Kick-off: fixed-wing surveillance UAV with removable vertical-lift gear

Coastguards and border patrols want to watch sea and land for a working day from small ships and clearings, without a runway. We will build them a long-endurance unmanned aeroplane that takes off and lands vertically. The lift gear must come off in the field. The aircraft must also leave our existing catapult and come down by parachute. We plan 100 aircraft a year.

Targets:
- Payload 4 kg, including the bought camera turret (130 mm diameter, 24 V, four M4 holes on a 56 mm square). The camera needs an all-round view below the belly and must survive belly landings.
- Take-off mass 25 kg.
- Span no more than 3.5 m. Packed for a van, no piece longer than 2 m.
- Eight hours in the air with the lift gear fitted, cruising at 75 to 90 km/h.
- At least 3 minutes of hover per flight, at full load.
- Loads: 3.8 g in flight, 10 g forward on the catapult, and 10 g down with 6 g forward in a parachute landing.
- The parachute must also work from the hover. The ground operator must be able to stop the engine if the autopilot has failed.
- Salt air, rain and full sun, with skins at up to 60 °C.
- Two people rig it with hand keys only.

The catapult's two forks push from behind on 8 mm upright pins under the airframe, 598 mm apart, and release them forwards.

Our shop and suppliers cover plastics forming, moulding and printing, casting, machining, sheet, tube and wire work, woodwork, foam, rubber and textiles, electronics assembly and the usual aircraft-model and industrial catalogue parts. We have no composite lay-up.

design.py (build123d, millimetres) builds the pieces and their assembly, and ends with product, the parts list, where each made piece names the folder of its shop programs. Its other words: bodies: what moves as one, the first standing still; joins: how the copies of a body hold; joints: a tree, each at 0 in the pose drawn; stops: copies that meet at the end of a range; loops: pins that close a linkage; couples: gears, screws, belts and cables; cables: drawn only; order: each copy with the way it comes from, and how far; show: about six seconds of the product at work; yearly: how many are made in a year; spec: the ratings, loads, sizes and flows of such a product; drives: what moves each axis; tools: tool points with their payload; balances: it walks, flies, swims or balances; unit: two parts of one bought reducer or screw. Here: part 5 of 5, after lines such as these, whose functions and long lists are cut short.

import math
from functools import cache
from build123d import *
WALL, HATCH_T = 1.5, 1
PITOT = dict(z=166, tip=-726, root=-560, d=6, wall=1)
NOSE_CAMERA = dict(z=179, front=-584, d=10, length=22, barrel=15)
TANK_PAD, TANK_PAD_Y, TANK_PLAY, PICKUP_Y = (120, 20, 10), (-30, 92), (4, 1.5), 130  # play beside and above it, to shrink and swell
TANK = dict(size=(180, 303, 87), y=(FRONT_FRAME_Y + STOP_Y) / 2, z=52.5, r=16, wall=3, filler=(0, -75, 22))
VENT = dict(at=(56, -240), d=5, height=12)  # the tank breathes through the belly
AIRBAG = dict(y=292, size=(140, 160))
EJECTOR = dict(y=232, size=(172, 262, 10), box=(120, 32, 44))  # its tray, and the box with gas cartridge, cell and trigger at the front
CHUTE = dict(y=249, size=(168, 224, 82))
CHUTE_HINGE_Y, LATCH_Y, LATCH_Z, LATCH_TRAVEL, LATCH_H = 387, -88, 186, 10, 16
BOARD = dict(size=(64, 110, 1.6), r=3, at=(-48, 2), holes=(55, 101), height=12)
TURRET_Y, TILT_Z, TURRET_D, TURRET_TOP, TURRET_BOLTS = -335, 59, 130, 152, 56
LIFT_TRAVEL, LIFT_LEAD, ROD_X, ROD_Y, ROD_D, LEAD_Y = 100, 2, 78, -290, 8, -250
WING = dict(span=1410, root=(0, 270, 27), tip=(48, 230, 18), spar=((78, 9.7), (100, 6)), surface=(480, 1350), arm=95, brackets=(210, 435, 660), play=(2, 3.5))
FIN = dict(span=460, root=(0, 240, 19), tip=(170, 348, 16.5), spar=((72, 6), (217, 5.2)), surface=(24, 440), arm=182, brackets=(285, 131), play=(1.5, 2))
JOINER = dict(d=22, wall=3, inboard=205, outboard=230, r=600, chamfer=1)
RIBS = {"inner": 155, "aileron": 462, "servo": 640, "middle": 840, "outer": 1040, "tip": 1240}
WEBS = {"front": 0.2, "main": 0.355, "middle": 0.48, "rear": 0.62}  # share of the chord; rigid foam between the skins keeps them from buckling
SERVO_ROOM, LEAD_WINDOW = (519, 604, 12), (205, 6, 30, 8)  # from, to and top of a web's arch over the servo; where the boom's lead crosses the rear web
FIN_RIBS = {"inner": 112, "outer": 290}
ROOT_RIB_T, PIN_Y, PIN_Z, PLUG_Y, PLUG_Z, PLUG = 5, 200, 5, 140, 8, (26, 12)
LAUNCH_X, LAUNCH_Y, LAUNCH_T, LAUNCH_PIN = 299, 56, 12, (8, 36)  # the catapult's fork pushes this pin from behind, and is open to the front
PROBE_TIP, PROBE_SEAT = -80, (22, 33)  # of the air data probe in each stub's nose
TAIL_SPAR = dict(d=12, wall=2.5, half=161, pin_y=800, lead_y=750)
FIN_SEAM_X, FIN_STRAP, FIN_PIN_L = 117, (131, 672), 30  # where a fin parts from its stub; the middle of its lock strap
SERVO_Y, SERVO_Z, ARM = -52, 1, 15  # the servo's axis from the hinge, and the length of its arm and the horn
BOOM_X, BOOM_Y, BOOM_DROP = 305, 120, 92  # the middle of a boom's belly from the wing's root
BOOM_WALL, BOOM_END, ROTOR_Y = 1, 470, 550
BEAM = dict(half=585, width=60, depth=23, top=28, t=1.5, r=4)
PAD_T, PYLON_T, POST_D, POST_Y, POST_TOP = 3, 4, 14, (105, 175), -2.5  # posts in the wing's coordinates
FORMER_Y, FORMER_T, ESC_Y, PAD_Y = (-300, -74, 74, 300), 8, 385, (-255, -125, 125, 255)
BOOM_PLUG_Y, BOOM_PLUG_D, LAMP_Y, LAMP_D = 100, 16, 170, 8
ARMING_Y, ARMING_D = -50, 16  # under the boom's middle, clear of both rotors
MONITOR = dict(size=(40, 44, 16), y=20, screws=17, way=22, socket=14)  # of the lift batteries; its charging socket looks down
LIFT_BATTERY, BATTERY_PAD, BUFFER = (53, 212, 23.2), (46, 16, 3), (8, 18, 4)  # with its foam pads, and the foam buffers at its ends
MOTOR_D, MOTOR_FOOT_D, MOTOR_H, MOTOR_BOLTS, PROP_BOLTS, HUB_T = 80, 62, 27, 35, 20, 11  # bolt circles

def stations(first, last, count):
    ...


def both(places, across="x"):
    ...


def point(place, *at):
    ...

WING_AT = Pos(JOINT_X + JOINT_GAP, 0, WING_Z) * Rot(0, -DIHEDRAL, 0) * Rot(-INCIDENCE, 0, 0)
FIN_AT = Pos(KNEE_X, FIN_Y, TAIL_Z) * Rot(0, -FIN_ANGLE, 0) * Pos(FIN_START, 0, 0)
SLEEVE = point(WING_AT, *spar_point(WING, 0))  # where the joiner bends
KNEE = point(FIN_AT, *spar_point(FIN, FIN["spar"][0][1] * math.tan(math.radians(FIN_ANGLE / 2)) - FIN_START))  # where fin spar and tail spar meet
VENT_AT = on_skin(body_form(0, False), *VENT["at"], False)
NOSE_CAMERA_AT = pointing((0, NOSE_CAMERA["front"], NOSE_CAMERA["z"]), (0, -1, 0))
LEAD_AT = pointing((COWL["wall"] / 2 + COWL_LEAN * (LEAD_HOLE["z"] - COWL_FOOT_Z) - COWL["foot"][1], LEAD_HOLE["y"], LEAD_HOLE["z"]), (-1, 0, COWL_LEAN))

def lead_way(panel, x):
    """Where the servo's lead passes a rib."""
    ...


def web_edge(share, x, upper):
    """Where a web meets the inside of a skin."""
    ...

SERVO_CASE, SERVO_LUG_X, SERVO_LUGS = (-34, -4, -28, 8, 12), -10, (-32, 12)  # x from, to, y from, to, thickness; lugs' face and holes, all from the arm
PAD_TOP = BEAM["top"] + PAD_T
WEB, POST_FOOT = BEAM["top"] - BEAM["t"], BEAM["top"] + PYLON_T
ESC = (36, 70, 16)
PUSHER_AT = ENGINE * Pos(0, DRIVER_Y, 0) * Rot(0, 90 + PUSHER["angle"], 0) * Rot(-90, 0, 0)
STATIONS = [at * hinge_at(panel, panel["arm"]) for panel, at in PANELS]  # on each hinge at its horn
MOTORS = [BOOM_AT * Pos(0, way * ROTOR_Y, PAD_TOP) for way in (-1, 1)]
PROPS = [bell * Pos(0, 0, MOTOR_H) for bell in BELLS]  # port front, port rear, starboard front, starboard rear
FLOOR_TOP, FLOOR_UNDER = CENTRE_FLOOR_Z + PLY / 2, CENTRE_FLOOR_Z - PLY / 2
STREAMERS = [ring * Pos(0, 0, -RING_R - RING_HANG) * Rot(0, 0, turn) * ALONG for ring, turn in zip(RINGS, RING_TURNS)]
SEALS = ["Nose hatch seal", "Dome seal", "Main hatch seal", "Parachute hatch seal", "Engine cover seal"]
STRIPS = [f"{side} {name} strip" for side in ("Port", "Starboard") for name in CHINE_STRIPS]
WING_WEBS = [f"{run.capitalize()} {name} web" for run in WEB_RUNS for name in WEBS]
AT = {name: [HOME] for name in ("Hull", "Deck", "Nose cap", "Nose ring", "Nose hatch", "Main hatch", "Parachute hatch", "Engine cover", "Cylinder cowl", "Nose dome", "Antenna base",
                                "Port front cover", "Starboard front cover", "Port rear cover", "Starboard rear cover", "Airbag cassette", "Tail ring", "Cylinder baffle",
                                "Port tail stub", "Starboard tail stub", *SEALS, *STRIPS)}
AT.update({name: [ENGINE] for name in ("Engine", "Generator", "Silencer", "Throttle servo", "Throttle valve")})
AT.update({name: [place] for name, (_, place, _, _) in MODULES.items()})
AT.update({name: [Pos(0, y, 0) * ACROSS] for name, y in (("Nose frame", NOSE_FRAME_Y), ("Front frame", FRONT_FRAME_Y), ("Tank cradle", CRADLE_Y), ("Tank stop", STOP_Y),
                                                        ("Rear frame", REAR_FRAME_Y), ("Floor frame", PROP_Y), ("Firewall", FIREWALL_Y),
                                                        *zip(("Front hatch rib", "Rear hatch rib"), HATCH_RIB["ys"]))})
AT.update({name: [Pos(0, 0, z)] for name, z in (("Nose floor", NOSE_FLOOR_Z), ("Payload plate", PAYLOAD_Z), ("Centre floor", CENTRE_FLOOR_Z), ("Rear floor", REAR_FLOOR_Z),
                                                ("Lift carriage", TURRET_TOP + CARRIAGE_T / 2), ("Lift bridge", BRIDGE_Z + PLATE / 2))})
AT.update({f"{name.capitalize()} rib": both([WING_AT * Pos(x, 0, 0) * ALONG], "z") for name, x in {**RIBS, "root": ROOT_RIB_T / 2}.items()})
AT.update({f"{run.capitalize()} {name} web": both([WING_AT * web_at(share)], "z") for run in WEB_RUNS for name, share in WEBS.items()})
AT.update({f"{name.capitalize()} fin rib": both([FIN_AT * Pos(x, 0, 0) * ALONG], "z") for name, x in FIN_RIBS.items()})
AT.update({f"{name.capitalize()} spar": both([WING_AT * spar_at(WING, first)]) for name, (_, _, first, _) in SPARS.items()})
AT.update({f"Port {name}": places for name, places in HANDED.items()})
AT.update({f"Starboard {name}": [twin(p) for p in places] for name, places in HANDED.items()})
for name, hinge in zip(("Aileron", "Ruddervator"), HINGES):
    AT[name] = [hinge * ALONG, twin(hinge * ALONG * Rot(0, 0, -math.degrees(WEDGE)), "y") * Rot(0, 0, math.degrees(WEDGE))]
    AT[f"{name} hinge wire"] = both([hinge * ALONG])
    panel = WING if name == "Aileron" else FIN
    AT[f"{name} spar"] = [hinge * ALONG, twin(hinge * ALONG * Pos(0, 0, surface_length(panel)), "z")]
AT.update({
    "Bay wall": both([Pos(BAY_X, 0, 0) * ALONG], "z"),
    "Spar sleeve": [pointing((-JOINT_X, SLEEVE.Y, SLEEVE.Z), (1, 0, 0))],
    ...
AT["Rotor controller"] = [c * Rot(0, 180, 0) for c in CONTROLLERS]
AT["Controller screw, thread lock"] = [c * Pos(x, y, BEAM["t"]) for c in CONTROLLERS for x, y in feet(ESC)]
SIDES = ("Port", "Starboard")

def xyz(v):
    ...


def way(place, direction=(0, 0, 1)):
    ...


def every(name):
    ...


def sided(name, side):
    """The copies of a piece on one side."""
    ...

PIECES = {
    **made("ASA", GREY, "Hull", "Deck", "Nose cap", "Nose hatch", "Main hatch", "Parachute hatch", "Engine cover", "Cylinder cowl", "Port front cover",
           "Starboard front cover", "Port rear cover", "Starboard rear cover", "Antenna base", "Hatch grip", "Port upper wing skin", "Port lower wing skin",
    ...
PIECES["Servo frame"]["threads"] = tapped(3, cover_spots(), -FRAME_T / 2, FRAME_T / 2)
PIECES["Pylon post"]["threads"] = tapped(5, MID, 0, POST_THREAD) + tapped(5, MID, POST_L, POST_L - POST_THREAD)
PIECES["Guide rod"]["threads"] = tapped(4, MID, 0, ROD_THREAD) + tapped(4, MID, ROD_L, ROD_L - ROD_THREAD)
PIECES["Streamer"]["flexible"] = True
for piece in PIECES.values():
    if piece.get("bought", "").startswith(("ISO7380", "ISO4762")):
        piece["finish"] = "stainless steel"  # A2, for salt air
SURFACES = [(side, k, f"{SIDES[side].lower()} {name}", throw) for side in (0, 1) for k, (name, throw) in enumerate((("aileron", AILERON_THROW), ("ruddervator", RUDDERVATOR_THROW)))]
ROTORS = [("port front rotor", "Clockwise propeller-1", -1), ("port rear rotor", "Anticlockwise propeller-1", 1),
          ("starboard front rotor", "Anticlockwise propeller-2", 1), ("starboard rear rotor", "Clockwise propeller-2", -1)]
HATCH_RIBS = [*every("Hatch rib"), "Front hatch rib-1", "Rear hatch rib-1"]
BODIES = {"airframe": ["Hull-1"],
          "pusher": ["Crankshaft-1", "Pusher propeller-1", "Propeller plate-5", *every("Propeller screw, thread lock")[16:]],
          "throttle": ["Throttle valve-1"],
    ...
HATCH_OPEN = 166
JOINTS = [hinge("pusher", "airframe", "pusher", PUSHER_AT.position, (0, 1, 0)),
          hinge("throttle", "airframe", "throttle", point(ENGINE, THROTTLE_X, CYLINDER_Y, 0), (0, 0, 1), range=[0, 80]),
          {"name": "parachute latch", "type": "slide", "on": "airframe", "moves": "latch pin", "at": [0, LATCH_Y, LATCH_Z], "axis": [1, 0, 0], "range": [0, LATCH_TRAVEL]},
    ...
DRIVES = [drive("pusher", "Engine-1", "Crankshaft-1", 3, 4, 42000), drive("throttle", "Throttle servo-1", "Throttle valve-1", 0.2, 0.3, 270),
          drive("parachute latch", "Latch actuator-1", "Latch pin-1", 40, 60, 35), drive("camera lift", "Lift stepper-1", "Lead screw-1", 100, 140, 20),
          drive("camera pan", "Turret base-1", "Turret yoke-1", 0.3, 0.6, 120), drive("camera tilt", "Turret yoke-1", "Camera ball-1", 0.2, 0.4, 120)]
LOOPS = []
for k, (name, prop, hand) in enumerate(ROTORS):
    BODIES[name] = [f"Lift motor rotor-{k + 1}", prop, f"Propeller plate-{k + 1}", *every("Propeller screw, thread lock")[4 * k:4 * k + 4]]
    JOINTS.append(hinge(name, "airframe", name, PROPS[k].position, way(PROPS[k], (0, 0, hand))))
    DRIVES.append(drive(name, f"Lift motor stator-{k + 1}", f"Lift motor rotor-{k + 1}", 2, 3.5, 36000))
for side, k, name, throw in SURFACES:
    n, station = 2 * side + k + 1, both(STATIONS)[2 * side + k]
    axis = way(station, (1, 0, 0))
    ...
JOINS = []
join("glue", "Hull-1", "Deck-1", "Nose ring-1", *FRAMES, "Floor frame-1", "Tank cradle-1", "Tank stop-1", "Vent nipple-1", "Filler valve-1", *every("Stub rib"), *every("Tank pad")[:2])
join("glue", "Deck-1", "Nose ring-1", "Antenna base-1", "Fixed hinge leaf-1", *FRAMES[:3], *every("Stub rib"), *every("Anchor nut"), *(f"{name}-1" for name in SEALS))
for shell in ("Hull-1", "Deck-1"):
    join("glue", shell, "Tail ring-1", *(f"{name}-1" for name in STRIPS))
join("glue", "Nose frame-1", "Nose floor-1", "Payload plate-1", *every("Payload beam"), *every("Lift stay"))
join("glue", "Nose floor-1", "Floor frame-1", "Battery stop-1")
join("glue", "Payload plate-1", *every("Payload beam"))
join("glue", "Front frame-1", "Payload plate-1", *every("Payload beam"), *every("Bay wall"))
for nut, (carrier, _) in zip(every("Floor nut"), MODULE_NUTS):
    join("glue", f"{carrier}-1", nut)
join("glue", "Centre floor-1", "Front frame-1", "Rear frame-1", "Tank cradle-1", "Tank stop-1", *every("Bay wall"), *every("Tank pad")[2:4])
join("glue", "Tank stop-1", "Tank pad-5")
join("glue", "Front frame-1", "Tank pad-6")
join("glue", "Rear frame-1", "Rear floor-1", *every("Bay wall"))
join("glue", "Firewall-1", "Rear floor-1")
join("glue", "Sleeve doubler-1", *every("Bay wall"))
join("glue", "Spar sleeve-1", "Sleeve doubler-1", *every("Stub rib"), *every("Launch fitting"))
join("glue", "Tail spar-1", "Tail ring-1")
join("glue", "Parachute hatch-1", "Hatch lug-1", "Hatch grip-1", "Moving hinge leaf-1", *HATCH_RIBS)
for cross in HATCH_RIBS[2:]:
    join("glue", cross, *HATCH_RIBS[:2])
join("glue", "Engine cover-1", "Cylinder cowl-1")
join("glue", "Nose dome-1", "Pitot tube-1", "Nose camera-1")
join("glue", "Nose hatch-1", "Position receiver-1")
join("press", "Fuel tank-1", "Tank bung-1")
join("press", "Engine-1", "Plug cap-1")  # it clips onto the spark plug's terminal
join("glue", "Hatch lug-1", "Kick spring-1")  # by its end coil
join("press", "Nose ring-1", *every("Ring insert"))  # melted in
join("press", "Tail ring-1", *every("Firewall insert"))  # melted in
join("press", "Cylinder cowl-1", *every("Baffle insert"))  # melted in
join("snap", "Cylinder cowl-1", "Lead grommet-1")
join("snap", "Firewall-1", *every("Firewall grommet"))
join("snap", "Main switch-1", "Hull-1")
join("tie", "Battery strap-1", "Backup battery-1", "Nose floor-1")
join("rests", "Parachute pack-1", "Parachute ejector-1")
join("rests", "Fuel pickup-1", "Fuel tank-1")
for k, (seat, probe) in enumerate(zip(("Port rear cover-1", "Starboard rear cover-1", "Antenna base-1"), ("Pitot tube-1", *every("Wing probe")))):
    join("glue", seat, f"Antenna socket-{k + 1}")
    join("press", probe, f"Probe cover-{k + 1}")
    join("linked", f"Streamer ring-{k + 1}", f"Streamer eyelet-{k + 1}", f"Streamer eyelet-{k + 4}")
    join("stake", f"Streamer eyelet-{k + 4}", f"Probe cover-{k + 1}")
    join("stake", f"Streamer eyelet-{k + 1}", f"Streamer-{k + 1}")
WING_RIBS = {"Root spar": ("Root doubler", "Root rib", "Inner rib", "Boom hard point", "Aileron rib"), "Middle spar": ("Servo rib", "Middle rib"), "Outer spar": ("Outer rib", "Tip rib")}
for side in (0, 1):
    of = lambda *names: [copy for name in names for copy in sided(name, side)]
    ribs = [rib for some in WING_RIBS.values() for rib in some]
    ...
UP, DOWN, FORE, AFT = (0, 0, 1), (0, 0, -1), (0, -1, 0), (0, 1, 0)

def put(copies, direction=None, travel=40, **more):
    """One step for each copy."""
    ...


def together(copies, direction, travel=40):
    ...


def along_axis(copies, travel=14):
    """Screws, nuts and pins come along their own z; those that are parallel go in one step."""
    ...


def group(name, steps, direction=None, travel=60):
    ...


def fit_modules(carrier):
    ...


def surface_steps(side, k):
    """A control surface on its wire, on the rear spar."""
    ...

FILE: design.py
def servo_steps(side, k):
    of = lambda piece: sided(piece, side)
    station = both(STATIONS)[2 * side + k]
    out, inboard, below = way(station, (1 - 2 * side, 0, 0)), way(station, (2 * side - 1, 0, 0)), way(station, DOWN)
    cover = put(of("Servo cover")[k]) + together([of("Servo")[k], of("Servo arm")[k]], way(station), 30) + along_axis(of("Servo screw")[2 * k:2 * k + 2])
    return (group(f"servo {2 * side + k + 1}", cover, below, 30) + along_axis(of("Cover screw")[4 * k:4 * k + 4]) + put(of("Pushrod")[k], out, 12)
            + together(of("Pushrod clip")[2 * k:2 * k + 2], inboard, 6) + together(of("Linkage fairing")[2 * k:2 * k + 2], below, 20))


def wing_steps(side):
    of = lambda *names: [copy for name in names for copy in sided(name, side)]
    panel = both([WING_AT])[side]
    out, inboard = way(AT["Root spar"][side]), way(AT["Root spar"][side], DOWN)
    steps = put(of("Root spar")) + put(of(*WING_RIBS["Root spar"][:2]), inboard, 20) + put(of(*WING_RIBS["Root spar"][2:]), out, 400)
    for spar in ("Middle spar", "Outer spar"):
        steps += put(of(spar), out, 80) + put(of(*WING_RIBS[spar]), out, 400)
    steps += put(of("Wing joiner"), inboard, JOINER["outboard"] + 10) + put(of("Wing plug"), way(panel, (2 * side - 1, 0, 0)), 30)
    steps += put(of("Leading edge strip"), way(panel, FORE)) + together(of(*WING_WEBS), way(panel))
    steps += group(f"lower wing skin {side + 1}", put(of("Lower wing skin")) + put(of("Servo frame")[0], way(panel)), way(panel, DOWN))
    steps += group(f"aileron {side + 1}", surface_steps(side, 0), way(panel)) + put(of("Winglet"), way(panel), 40)
    steps += group(f"upper wing skin {side + 1}", put(of("Upper wing skin")) + along_axis(of("Wing anchor nut")), way(panel))
    return steps + servo_steps(side, 0)


def fin_steps(side):
    of = lambda *names: [copy for name in names for copy in sided(name, side)]
    panel, out = both([FIN_AT])[side], way(AT["Fin spar"][side])
    return (put(of("Fin root")) + along_axis(of("Fin insert")[1:]) + put(of("Fin pin"), (2 * side - 1, 0, 0)) + put(of("Fin spar"), out, 60) + put(of("Inner fin rib", "Outer fin rib"), out, 400)
            + group(f"outer fin skin {side + 1}", put(of("Outer fin skin")) + put(of("Servo frame")[1], way(panel)), way(panel, DOWN))
            + group(f"ruddervator {side + 1}", surface_steps(side, 1), way(panel)) + put(of("Fin tip"), way(panel)) + put(of("Inner fin skin"), way(panel)) + servo_steps(side, 1))


def boom_steps(side):
    of = lambda *names: [copy for name in names for copy in sided(name, side)]
    up, down, fore, aft = (way(AT["Boom beam"][side], d) for d in (UP, DOWN, FORE, AFT))
    formers, inserts = of("Boom former"), of("Former insert")
    steps = put(of("Boom beam"))
    for k, direction in ((1, fore), (0, fore), (2, aft), (3, aft)):
        steps += put(formers[k], direction, BEAM["half"] + 10 - abs(FORMER_Y[k]))
    steps += together(inserts, down, 10) + together([*of("Motor plate", "Boom connector"), of("Pylon plate")[0]], up) + together([*of("Arming socket"), of("Pylon plate")[1]], down)
    steps += together(of("Pylon post"), up) + along_axis(of("Post screw, thread lock"), 24) + put(of("Battery monitor"), down) + along_axis(of("Monitor screw, thread lock"), 20)
    steps += together(of("Beam grommet"), up, 10) + together(of("Boom floor"), down)
    steps += together(of("Rotor controller"), down) + along_axis(of("Controller screw, thread lock")) + put(of("Upper boom shell"), up, 70) + put(of("Status lamp"), up, 20)
    steps += put(of("Motor pod")[0], fore, 140) + put(of("Motor pod")[1], aft, 140)
    for k in (0, 1):
        steps += together([of("Lift motor stator")[k], of("Lift motor rotor")[k]], up)
    steps += along_axis(of("Motor screw, thread lock"), 45) + together(of("Battery pad", "Battery buffer"), down) + together(of("Lift battery"), down) + put(of("Lower boom shell"), down) + along_axis(of("Shell screw"))
    return steps + put(of("Arming plug"), down, 30)


ANCHORS = along_axis(every("Anchor nut"), 6)
CAMERA = (put("Lift carriage-1") + together(every("Guide bush"), DOWN, 20) + along_axis(every("Bush screw, thread lock"))
          + together(["Turret base-1", "Turret yoke-1", "Camera ball-1", "Infrared window-1", "Daylight window-1"], DOWN) + along_axis(every("Turret screw, thread lock")))
LIFT = (put("Payload plate-1") + together(every("Payload beam"), UP) + together(["Lift stepper-1", "Lead screw-1", "Lead nut-1"], UP) + along_axis(every("Stepper screw, thread lock")) + together(every("Guide rod"), UP) + along_axis(every("Rod screw, thread lock")[:2])
        + group("camera", CAMERA, UP, 170) + along_axis(every("Nut screw, thread lock")) + put("Lift bridge-1", UP) + together(every("Lift stay"), UP)
        + along_axis(every("Rod screw, thread lock")[2:]) + fit_modules("Payload plate"))
STRUCTURE = (put("Centre floor-1") + together(every("Board spacer") + every("Autopilot damper"), UP) + along_axis(every("Floor screw")) + put("Autopilot-1", UP) + along_axis(every("Autopilot screw"), 30)
             + put("Distribution board-1", UP) + along_axis(every("Board screw")) + together(every("Bay wall"), UP) + together(["Tank cradle-1", "Tank stop-1", *every("Tank pad")[2:4]], DOWN) + put("Tank pad-5", FORE, 20)
             + put("Fuel tank-1", FORE, 320) + put("Fuel pickup-1", path=[[0, 0, 6], [0, TANK["filler"][1] - PICKUP_Y, 0], [0, 0, 130]]) + put("Tank bung-1", UP)
             + group("front frame", put("Front frame-1") + put("Tank pad-6", AFT) + together(["Latch actuator-1", "Latch pin-1"], AFT) + along_axis(every("Latch screw")), FORE) + put("Rear frame-1", AFT)
             + put("Sleeve doubler-1", (1, 0, 0), 320) + put("Spar sleeve-1", (1, 0, 0), 480)
             + [step for side in (0, 1) for name in ("Launch fitting", "Stub rib", "Wing socket", "Incidence pin") for step in put(sided(name, side), (1 - 2 * side, 0, 0), 30)]
             + group("camera lift", LIFT, FORE) + group("nose frame", put("Nose frame-1") + fit_modules("Nose frame"), FORE)
             + group("nose floor", put("Nose floor-1") + put("Floor frame-1", DOWN) + put("Battery stop-1", UP) + fit_modules("Nose floor"), FORE)
             + group("rear floor", put("Rear floor-1") + fit_modules("Rear floor"), AFT)
             + group("firewall", put("Tail ring-1") + along_axis(every("Firewall insert")) + put("Firewall-1", AFT) + along_axis(every("Firewall screw, thread lock"))
                     + together(every("Firewall grommet"), AFT, 20), AFT)
             + group("engine", together(["Engine-1", "Generator-1", "Crankshaft-1", "Silencer-1", "Throttle servo-1", "Throttle valve-1"], UP) + together(every("Engine mount"), FORE, 20)
                     + put("Heat shield-1", (-1, 0, 0)) + along_axis(every("Shield screw, thread lock")), AFT)
             + along_axis(every("Mount screw, thread lock"), 45))
ORDER = (put("Hull-1") + along_axis(["Vent nipple-1", "Filler valve-1", "Main switch-1"], 20) + together(every("Tank pad")[:2], UP)
         + group("structure", STRUCTURE, UP, 260) + group("nose ring", put("Nose ring-1") + along_axis(every("Ring insert")), UP, 150) + together([f"{name}-1" for name in STRIPS], UP, 100)
         + put("Parachute ejector-1", UP, 130) + put("Airbag cassette-1", DOWN, 110) + along_axis(every("Airbag screw"))
         + group("deck", put("Deck-1") + ANCHORS + put("Antenna base-1", UP), UP, 220) + together([f"{name}-1" for name in SEALS], UP, 150)
         + put("Tail spar-1", (1, 0, 0), 300) + along_axis(every("Launch pin"), 40) + along_axis(every("Wing probe"), 60)
         + put("Backup battery-1", path=[[0, 0, 9], [0, -210, 0]]) + put("Battery strap-1", in_place="tied") + put("Nose cap-1", FORE) + along_axis(every("Cap screw"))
         + put("Nose hatch-1", UP) + put("Position receiver-1", UP) + put("Nose dome-1", UP) + along_axis(every("Dome screw"), 30) + together(["Pitot tube-1", "Nose camera-1"], FORE, 50)
         + put("Parachute pack-1", UP, 130) + put("Main hatch-1", UP)
         + group("engine cover", put("Cylinder cowl-1") + along_axis(every("Baffle insert")) + put("Cylinder baffle-1", DOWN, 80) + along_axis(every("Baffle screw, thread lock"), 80)
                 + put("Engine cover-1", DOWN) + along_axis(["Lead grommet-1"]), UP, 130)
         + together(["Port front cover-1", "Port rear cover-1", "Starboard front cover-1", "Starboard rear cover-1", *every("Corner plate")], UP) + along_axis(every("Hatch screw")) + put("Plug cap-1", UP)
         + [{"group": "parachute hatch", "steps": put("Parachute hatch-1") + put(["Hatch lug-1", "Kick spring-1"], DOWN) + put("Hatch grip-1", UP)
             + group("hatch ribs", put(HATCH_RIBS[2]) + together(HATCH_RIBS[:2], AFT, 10) + put(HATCH_RIBS[3], AFT, 10), DOWN)
             + together(["Fixed hinge leaf-1", "Moving hinge leaf-1"], UP)},
            {"put": ["@parachute hatch"], "from": list(UP), "travel": 50, "aside": {"Latch pin-1": [LATCH_TRAVEL, 0, 0]}}]
         + together(every("Antenna socket"), UP) + together(["Data antenna-1", "Backup antenna-1", "Transponder antenna-1"], UP, 20))
for side in (0, 1):
    ORDER += (group(f"wing {side + 1}", wing_steps(side), (1 - 2 * side, 0, 0), JOINER["inboard"] + 20)
              + group(f"tail stub {side + 1}", put(sided("Tail stub", side)) + along_axis(sided("Fin insert", side)[:1] + sided("Fin socket", side), 20), (1 - 2 * side, 0, 0), 100)
              + group(f"fin {side + 1}", fin_steps(side), (1 - 2 * side, 0, 0), 100) + together(sided("Lock strap", side), UP) + along_axis(sided("Strap screw", side))
              + group(f"boom {side + 1}", boom_steps(side), way(AT["Boom beam"][side], DOWN)) + along_axis(sided("Boom bolt", side), 40))
for k, (prop, place) in enumerate(zip((*(r[1] for r in ROTORS), "Pusher propeller-1"), (*PROPS, PUSHER_AT))):
    ORDER += put([prop, f"Propeller plate-{k + 1}"], way(place), 30) + along_axis(every("Propeller screw, thread lock")[4 * k:4 * k + 4], 25)
for k, place in enumerate(STREAMERS):
    ORDER += group(f"probe cover {k + 1}", put(f"Probe cover-{k + 1}") + put(f"Streamer eyelet-{k + 4}", (1, 0, 0), 10), FORE, 70)
    ORDER += group(f"streamer {k + 1}", put(f"Streamer-{k + 1}") + put(f"Streamer eyelet-{k + 1}", way(place), 10), DOWN) + put(f"Streamer ring-{k + 1}", in_place="threaded")

# A lead of several cores is drawn as one cable, without its plugs and ties
# Rails
#   generator, three phases, 500 W: to the power unit, which also starts the engine (23 A), and turns the pusher level and holds it so for hover and parachute
#   21.6 V, 40 A: backup battery (own fuse) straight to the power unit, which charges it; the main switch only works the unit's solid-state switch (5 mA)
#   24 V, 5 A: power unit to data radio, payload computer (which feeds turret, stepper and nose camera) and airbag blower
#   8 V, 10 A: two converters of the power unit, each with its own diode and lead and enough alone, to the distribution board, which fuses two rails:
#     one has the port servos (3 A), the other the starboard servos, engine controller, ignition and ejector (5.6 A)
#   5 V, 0.8 A: the board's converter (6.5 to 36 V in, from either rail over a diode) to the autopilot, which feeds position receiver and airspeed sensor
#   data: autopilot to radio, payload computer and power unit (starter, airbag, state of the rails); video: payload computer to radio
# Drives and sensors
#   lift motors and their Hall sensors: rotor controllers 80 A, by the motor leads; commands from the autopilot over board, wing plug and boom connector
#   cells, current and thermistors of the lift batteries, and the rotors' speeds: battery monitor, which lights the status lamp and reports over the same plugs
#   aileron and ruddervator servos, 1.5 A each, with their encoders: board J3 to J6, by the wing and tail leads
#   parachute: on the autopilot's word (J7) or when its own sensor finds a fall, the ejector draws the latch and fires, both from its own cell, and has the engine stopped
#   injector, throttle servo, speed and cylinder sensors and fuel pump: engine controller, which also times the ignition; fuel level and wing probes: autopilot
#   pan and tilt motors with their encoders: the turret's own drivers, by the turret lead; lift stepper with its encoder: payload computer
#   stop: the arming plugs cut the rotors; the radio's cut-off line switches the ignition off on the board, without the autopilot
BLACK, RED, CLEAR, FUEL, CORD = "black rubber", "#a82020 rubber", "clear", "#d8b820 rubber", "white fabric"
CHUTE_FRONT = CHUTE["y"] - CHUTE["size"][1] / 2
MOTOR_LEADS = ((-4, 3.5), (0, 3.5), (4, 3.5), (8, 2))  # x and diameter of a lift motor's three phases (14 AWG) and Hall lead, which lie flat under the bell's rim


def cable(d, finish, *points):
    """Through these points; one that moves has its body's name in front."""
    owners = [p[0] if isinstance(p[0], str) else "airframe" for p in map(tuple, points)]
    spots = [Vector(*tuple(p)[-3:]) for p in points]
    legs = [(b - a).normalized() for a, b in zip(spots, spots[1:])]
    ways = [legs[0], *((a + b).normalized() for a, b in zip(legs, legs[1:])), legs[-1]]
    ways[0], ways[-1] = (legs[k] * 2 * legs[k].dot(ways[j]) - ways[j] for k, j in ((0, 1), (-1, -2)))
    return {"d": d, "finish": finish, "through": [[owner, xyz(spot), xyz(heading)] for owner, spot, heading in zip(owners, spots, ways)]}


def within(place, *points):
    return [point(place, *p) for p in points]


def on_side(side, points):
    return [Vector(Vector(p).X * (1 - 2 * side), Vector(p).Y, Vector(p).Z) for p in points]


BOARD_TOP = FLOOR_TOP + BOARD["height"] + BOARD["size"][2]
# x and y on the board of each plug, and its height
BOARD_PLUGS = {"port supply": (12, -48, 12), "starboard supply": (-12, -48, 12), "autopilot": (24, 6, 9), "port wing": (12, 45, 9), "starboard wing": (-12, 45, 9),
               "port tail": (12, 34, 9), "starboard tail": (-12, 34, 9), "parachute": (-24, -12, 9), "engine": (-24, 18, 9), "ignition": (-24, 3, 9), "cut-off": (24, -19, 9)}
EJECTOR_FRONT = EJECTOR["y"] - EJECTOR["size"][1] / 2


def off_board(plug, *more):
    """Up from a plug on the distribution board, and on."""
    x, y, height = BOARD_PLUGS[plug]
    x, y = x + BOARD["at"][0], y + BOARD["at"][1]
    return [(x, y, BOARD_TOP), (x, y, BOARD_TOP + height), *more]


def to_nose(k):
    """One of four leads from the autopilot, side by side as far as the nose frame."""
    way = [(50, -50, 156), (56, -117, 152), (96, -190, 132), (116, -300, 112), (100, -392, 112), (44, -420, 120), (14, -436, 128)]
    return [(52 - 2.5 * k, -17, 137), (52 - 2.5 * k, -20, 150 + k), *((x, y, z + 3 * k) for x, y, z in way)]


CABLES = [
    cable(6, BLACK, (32, 762, 142), (48, 758, 133), (66, 738, 130), (68, 712, 130), (84, 620, 130), (104, 470, 134), (111, 396, 133), (112, 280, 126), (120, 0, 126), (123, -117, 128),
          (108, -152, 108), (62, -146, 84), (50, -142, 50)),
    cable(6, RED, (14, -472, 80), (16, -442, 80), (44, -420, 80), (100, -392, 84), (114, -300, 88), (98, -236, 88), (60, -208, 80), (50, -202, 50)),
    cable(3, BLACK, (245, 112, 173), (190, 110, 170), (144, 80, 150), (134, 0, 142), (132, -117, 138), (116, -170, 104), (52, -196, 78), (38, -202, 50)),
    cable(4, RED, *off_board("port supply", (-36, -66, 146), (-34, -117, 140), (-34, -140, 112), (-34, -142, 50))),
    cable(4, RED, *off_board("starboard supply", (-60, -66, 146), (-54, -117, 140), (-50, -140, 112), (-48, -142, 50))),
    cable(4, BLACK, (20, -202, 50), (28, -206, 74), (96, -226, 70), (112, -300, 66), (96, -396, 70), (40, -420, 70), (12, -436, 70), (16, -466, 102), (44, -478, 120), (56, -459, 128)),
    cable(4, BLACK, (-20, -202, 50), (-28, -206, 74), (-96, -226, 70), (-112, -300, 66), (-96, -396, 70), (-40, -420, 70), (-14, -436, 76), (-18, -470, 104), (-40, -484, 120), (-52, -465, 128)),
    cable(3, BLACK, (20, -142, 50), (26, -140, 80), (90, -140, 116), (114, -117, 126), (110, 0, 116), (108, 170, 120), (110, 222, 113), (107, 242, 92), (92, 258, 76), (AIRBAG["size"][0] / 2, 262, 72)),
    cable(5, BLACK, *off_board("autopilot", (-14, 4, 152), (14, -10, 160), (34, -17, 152), (38, -17, 137))),
    cable(3, BLACK, *to_nose(0), (-10, -464, 134), (-44, -488, 134), (-64, -482, 130), (-68, -465, 128)),
    cable(3, BLACK, *to_nose(1), (30, -472, 134), (66, -480, 132), (76, -472, 129), (77, -459, 128)),
    cable(2, BLACK, *to_nose(2), (2, -480, 126), (-4, -530, 126), (-3, -544, 138), (-3, -546, 152), (-2, -540, 162), (0, -531, 162)),
    cable(2, BLACK, *to_nose(3), (20, -470, 116), (40, -500, 106), (54, -514, 84), (56, -519, 64)),
    cable(3, BLACK, (-76, -465, 62), (-72, -480, 72), (-46, -486, 104), (0, -484, 112), (46, -482, 104), (66, -474, 72), (70, -459, 62)),
    cable(2, BLACK, (41, -17, 137), (41, -22, 152), (30, -70, 152), (20, -117, 140), (4, -140, 110), (0, -142, 50)),
    cable(2, BLACK, (40, 517, 115), (38, 522, 134), (0, 580, 138), (-26, 612, 132), (-28, 615, 117)),
    cable(2, BLACK, *off_board("cut-off", (-20, -30, 142), (10, -117, 146), (92, -190, 140), (120, -300, 122), (102, -396, 120), (44, -426, 138), (16, -438, 140), (40, -474, 136), (64, -474, 132),
                               (68, -459, 128))),
    cable(2.5, BLACK, *off_board("parachute", (-62, -14, 142), (-14, -8, 140), (-2, 40, 134), (-6, EJECTOR_FRONT, 132))),
    cable(2.5, BLACK, (10, EJECTOR_FRONT, 132), (8, 40, 136), (8, -24, 166), (50, -70, 170), (70, -90, 178), (56, -100, LATCH_Z)),
    cable(1.5, BLACK, point(NOSE_CAMERA_AT, 0, 0, -NOSE_CAMERA["length"]), (0, -553, 176), (-4, -550, 162), (-4, -550, 140), (-10, -530, 118), (-50, -486, 116), (-80, -476, 122), (-84, -465, 128)),
    cable(4, BLACK, *off_board("engine", (-84, 20, 144), (-102, 34, 142), (-114, 100, 138), (-112, 396, 136), (-86, 424, 140), (10, 430, 142), (32, 441, 132), (34, 443, 115))),
    cable(3, BLACK, *off_board("ignition", (-84, 6, 150), (-104, 26, 150), (-120, 100, 144), (-113, 396, 142), (-96, 500, 144), (-50, 600, 142), (-38, 614, 130), (-36, 615, 117))),
    cable(4, BLACK, (50, 517, 115), (50, 522, 132), (56, 580, 140), (64, 712, 140), (62, 780, 172), (50, 806, 184), (46, 818, 186)),
    cable(3, BLACK, (30, 517, 115), (26, 520, 130), (0, 534, 132), (-38, 528, 128), (-53, 506, 122)),
    cable(2, BLACK, (0, -75, 110), (0, -75, 124), (12, -56, 146), (14, 20, 150), (34, 46, 152), (40, 47, 137)),
    cable(7, BLACK, (-36, 671, 110), (-52, 688, 118), (-65, 712, 133), (-63, 734, 148), (-46, 750, 178), (-27, 759, 204), (-26, 766, 226), LEAD_AT.position, (-66, 782, 242), (-79, 814, 268), (-63, 833, 294),
          (-34, 835, 299.5)),
    # camera
    cable(4, BLACK, (-68, -465, 62), (-62, -484, 70), (-40, -480, 100), (-14, -452, 116), ("lift carriage", -6, -404, 166), ("lift carriage", -2, -362, 172), ("lift carriage", 0, TURRET_Y, 155)),
    cable(3, BLACK, (-54, -465, 62), (-48, -478, 72), (-34, -466, 100), (-20, -440, 92), (-44, -420, 84), (-100, -392, 80), (-114, -300, 64), (-94, -242, 58), (-60, -234, 44), (-36, -246, 30), (-17.5, LEAD_Y, 28)),
    # antennas
    cable(3, BLACK, (84, -459, 128), (82, -472, 124), (60, -486, 112), (28, -470, 112), (20, -440, 106), (46, -420, 102), (104, -392, 102), (130, -362, 126), (135, -353, 155)),
    cable(3, BLACK, (84, -459, 62), (80, -474, 66), (52, -480, 84), (34, -462, 100), (22, -440, 96), (46, -422, 92), (106, -394, 94), (122, -300, 100), (124, -190, 130), (120, -117, 150), (128, 0, 152),
          (140, 104, 160), (200, 128, 176), (236, 137, 180), (242, 138, 190)),
    cable(3, BLACK, (56, -459, 62), (52, -472, 70), (36, -466, 100), (0, -446, 112), (-20, -432, 110), (-46, -420, 104), (-104, -392, 102), (-122, -300, 102), (-124, -190, 130), (-124, -117, 148),
          (-130, 0, 154), (-140, 96, 160), (-178, 117, 176), (-188, 120, 192)),
    # pitot hoses; fuel pickup, filler, feed, pressure line and vent
    cable(4, CLEAR, (0, PITOT["root"], PITOT["z"]), (1, -548, 160), (3, -545, 144), (20, -544, 120), (50, -544, 98), (58, -541, 64)),
    *(cable(3, CLEAR, *on_side(side, [(LAUNCH_X, PROBE_SEAT[1], SLEEVE.Z), (LAUNCH_X - 9, 43, SLEEVE.Z), (200, 38, 174), (130, 28, 168), (94, 28, 164)]), *way_on)
      for side, way_on in enumerate(([(66, 36, 160), (54, 46, 148), (53, 47, 137)], [(-20, 32, 166), (34, 42, 160), (46, 47, 148), (47, 47, 137)]))),
    cable(5, FUEL, (-3.5, -68.9, 88), (-3.5, -60, 62), (0, 0, 28), (0, 90, 20), (0, PICKUP_Y - 8, 20)),
    cable(5, FUEL, (-3.5, -81.1, 116), (-8, -82, 138), (-44, -68, 166), (-80, -22, 166), (-98, -2, 164), (-128, 46, 156), (-152, 92, 160), (-200, 110, 172), point(AT["Filler valve"][0], 15, 0, 10)),
    cable(5, FUEL, (-3.5, -68.9, 116), (-6, -66, 134), (-40, -56, 160), (-76, -22, 162), (-96, -8, 158), (-116, 20, 130), (-112, 100, 122), (-109, 396, 128), (-90, 410, 124), (-44, 420, 114), (-35.5, 438, 110)),
    cable(5, FUEL, (-54, 522, 114), (-48, 546, 118), (20, 610, 122), (58, 690, 124), (61, 712, 124), (56, 760, 132), (38, 786, 154), (34, 801, 160)),
    cable(5, FUEL, (7, -75, 116), (11, -78, 134), (32, -92, 144), (50, -117, 130), (60, -150, 108), (58, -216, 96), (*VENT["at"], 50), point(VENT_AT, 0, 0, -WALL - VENT["height"])),
    # the parachute's bridle, in two loops round the wing's spar
    *(cable(4, CORD, (x, CHUTE_FRONT, 162), *(SLEEVE + Vector(x - SLEEVE.X, -16.6 * math.sin(turn), -16.6 * math.cos(turn)) for turn in stations(0, math.pi, 4)), (x, CHUTE_FRONT + 4, 188))
      for x in (60, -60)),
]
WING_WAYS = ([(-24, 50, 148), (20, 62, 156), (66, 30, 158), (94, 14, 158), (122, 40, 158)], [(-66, 42, 146), (-80, 26, 158), (-98, 20, 161), (-124, 44, 160)])
TAIL_WAYS = ([(-22, 32, 142), (20, -26, 146), (66, -26, 146), (94, -4, 146), (116, 50, 146)], [(-68, 30, 140), (-84, 22, 136), (-102, 28, 134), (-117, 70, 150)])
PACK_END, ESC_FRONT = (FORMER_Y[2] + FORMER_Y[3] - LIFT_BATTERY[1]) / 2, ESC_Y - ESC[1] / 2
MONITOR_ENDS = [MONITOR["y"] + end * MONITOR["size"][1] / 2 for end in (-1, 1)]

for side in (0, 1):
    name, boom = SIDES[side].lower(), AT["Boom beam"][side]
    at_servo = lambda station: within(station, (SERVO_CASE[0] - 24, SERVO_Y - 12, SERVO_Z + 3), (SERVO_CASE[0], SERVO_Y - 10, SERVO_Z + 2))
    boom_plug = BOOM_Y + BOOM_PLUG_Y
    CABLES += [
        cable(4, BLACK, *off_board(f"{name} wing", *WING_WAYS[side], *on_side(side, [(150, 134, 164), (230, 146, 174), point(WING_AT, -16, PLUG_Y, PLUG_Z)]))),
        cable(3, BLACK, *off_board(f"{name} tail", *TAIL_WAYS[side], *on_side(side, [
            (116, 200, 150), (110, 396, 150), (92, 600, 146), (72, 712, 138), (66, 738, 152), (88, TAIL_SPAR["lead_y"], KNEE.Z), (FIN_SEAM_X - 12, TAIL_SPAR["lead_y"], KNEE.Z)]))),
        cable(3, BLACK, *on_side(side, [
            (FIN_SEAM_X + 8, TAIL_SPAR["lead_y"], KNEE.Z), (160, 756, 168), *within(FIN_AT, lead_way(FIN, -8), lead_way(FIN, 16), lead_way(FIN, FIN_RIBS["inner"])), *at_servo(STATIONS[1])[1:]])),
        cable(3, BLACK, *on_side(side, within(WING_AT, (14, PLUG_Y, PLUG_Z), lead_way(WING, RIBS["inner"]), (BOOM_X, PLUG_Y, PLUG_Z), lead_way(WING, RIBS["aileron"])) + at_servo(STATIONS[0]))),
        cable(3, BLACK, *on_side(side, within(WING_AT, (14, PLUG_Y + 7, PLUG_Z), lead_way(WING, RIBS["inner"]) + Vector(0, 3.2, -2), web_edge(WEBS["rear"], LEAD_WINDOW[0], False) + Vector(0, 0, 9), (260, 202, 5),
                                              (292, boom_plug - 4, 5), (BOOM_X - 1, boom_plug, -3),
                                              (BOOM_X, boom_plug, BEAM["top"] + 46 - BOOM_DROP)))),
        # the batteries' leads, with those of their cells and thermistors
        cable(5, RED, *within(boom, (17, PACK_END, 17), (16, 62, 16), (13, MONITOR_ENDS[1], 15))),
        cable(5, BLACK, *within(boom, (-15, PACK_END, 14), (-18, 66, 13), (-24, 40, 12), (-24, -4, 12), (-17, -32, 13), (-8, ARMING_Y + 7, 14))),
        cable(5, RED, *within(boom, (-15, -PACK_END, 14), (-14, -68, 14), (-8, ARMING_Y - 7, 14))),
        cable(5, BLACK, *within(boom, (17, -PACK_END, 17), (18, ARMING_Y, 16), (14, MONITOR_ENDS[0], 15))),
        cable(3, BLACK, *within(boom, (11, PACK_END, 9), (10, 62, 9), (6, MONITOR_ENDS[1], 10))),
        cable(3, BLACK, *within(boom, (11, -PACK_END, 9), (16, ARMING_Y, 9), (8, MONITOR_ENDS[0], 10))),
        # signals: monitor, status lamp and rotor controllers
        cable(2, BLACK, *within(boom, (0, MONITOR["y"], WEB - PYLON_T), (1, 24, 42), (10, 48, 51), (10, 74, 48), (5, BOOM_PLUG_Y - 6, 40))),
        cable(2, BLACK, *within(boom, (-2, BOOM_PLUG_Y + 7.7, 37), (-2, 140, 35), (0, LAMP_Y - LAMP_D / 2, 35))),
        cable(2, BLACK, *within(boom, (3, BOOM_PLUG_Y + 7.4, 35), (8, LAMP_Y, 33), (1, 296, 33), (0, 318, 30), (0, ESC_FRONT, 14))),
        cable(2, BLACK, *within(boom, (-5, BOOM_PLUG_Y - 6, 40), (-10, 74, 48), (-11, 48, 51), (-11, -15, 51), (0, -74, 46), (0, -200, 36), (0, -296, 33), (0, -318, 30), (0, -ESC_FRONT, 14))),
    ]
    for turn, way_up in ((0, MONITOR["y"]), (180, -MONITOR["y"])):
        end = boom * Rot(0, 0, turn)
        CABLES += [cable(5, lead, *within(end, (x * 5, way_up + 4, WEB - PYLON_T), (x * 6, way_up + 6, 33), (x * 14, way_up + 24, 43), (x * 17, 78, 44), (x * 17, 150, 35), (x * 14, 250, 33),
                                          (x * 8, 298, 32.5), (x * 5, 319, 30.5), (x * 7, ESC_FRONT, 14))) for x, lead in ((1, RED), (-1, BLACK))]
        CABLES += [cable(d, BLACK, *within(end, (x, ESC_Y + ESC[1] / 2, 18), (x, 466, 16), (x, 496, 30), (x, 508, 32.5), (x, ROTOR_Y - math.sqrt(MOTOR_FOOT_D ** 2 / 4 - x ** 2), PAD_TOP + 2)))
                   for x, d in MOTOR_LEADS]

ROTOR_NAMES = [name for name, _, _ in ROTORS]
product = {
    "name": "Fixed-wing surveillance UAV with lift booms",
    "yearly": 100,
    "pieces": PIECES,
    "bodies": BODIES,
    "joins": JOINS,
    "joints": JOINTS,
    "loops": LOOPS,
    "stops": [{"joint": "camera lift", "at": 0, "between": ["Guide bush-1", "Lift bridge-1"]}, {"joint": "camera lift", "at": LIFT_TRAVEL, "between": ["Guide bush-1", "Payload plate-1"]},
              *({"joint": "parachute latch", "at": at, "between": ["Latch pin-1", "Latch actuator-1"]} for at in (0, LATCH_TRAVEL)),
              {"joint": "parachute hatch", "at": 0, "between": ["Parachute hatch-1", "Parachute hatch seal-1"]}, {"joint": "parachute hatch", "at": HATCH_OPEN, "between": ["Parachute hatch-1", "Cylinder cowl-1"]}],
    "couples": [{"follows": "lead screw", "drive": "camera lift", "ratio": 360 / LIFT_LEAD, "between": ["Lead screw-1", "Lead nut-1"], "unit": True}],
    "drives": DRIVES,
    "tools": [{"on": "Lift carriage-1", "at": [0, TURRET_Y + 30, TURRET_TOP], "payload_kg": 4}],
    "balances": True,
    "cables": CABLES,
    "order": ORDER,
    "show": [{"move": {name: 1440 for name in ROTOR_NAMES}, "seconds": 1.5, "steady": True},
             {"move": {**{name: 2160 for name in ROTOR_NAMES}, "throttle": 80, "pusher": 1080, "camera lift": LIFT_TRAVEL}, "seconds": 1.5},
             {"move": {"pusher": 2160, "camera pan": 120, "camera tilt": 60, **{f"{name} servo": throw * (1 - 2 * side) for side, _, name, throw in SURFACES}}, "seconds": 1},
             {"move": {"pusher": 3240, "camera pan": -120, "camera tilt": 20, **{f"{name} servo": throw * (2 * side - 1) for side, _, name, throw in SURFACES}}, "seconds": 1.2},
             {"move": {"pusher": 3960, "throttle": 0, "camera pan": 0, "camera tilt": 0, "camera lift": 0, **{f"{name} servo": 0 for _, _, name, _ in SURFACES}}, "seconds": 1}],
    "spec": {"size": [3500, None, None], "grams": 25000,  # in ASA and aluminium it weighs that dry, and nearly 30 kg with full tank and payload
             "hot": {"Engine-1": 180, "Silencer-1": 300},
             "loads": [*({"on": pin, "newtons": 1420, "way": list(FORE), "at": xyz(point(place, 0, 0, LAUNCH_PIN[1] - 4))} for pin, place in zip(every("Launch pin"), AT["Launch pin"])),
                       {"on": "Lift motor stator-1", "newtons": 113, "way": list(UP), "at": xyz(MOTORS[0].position)}]},
}
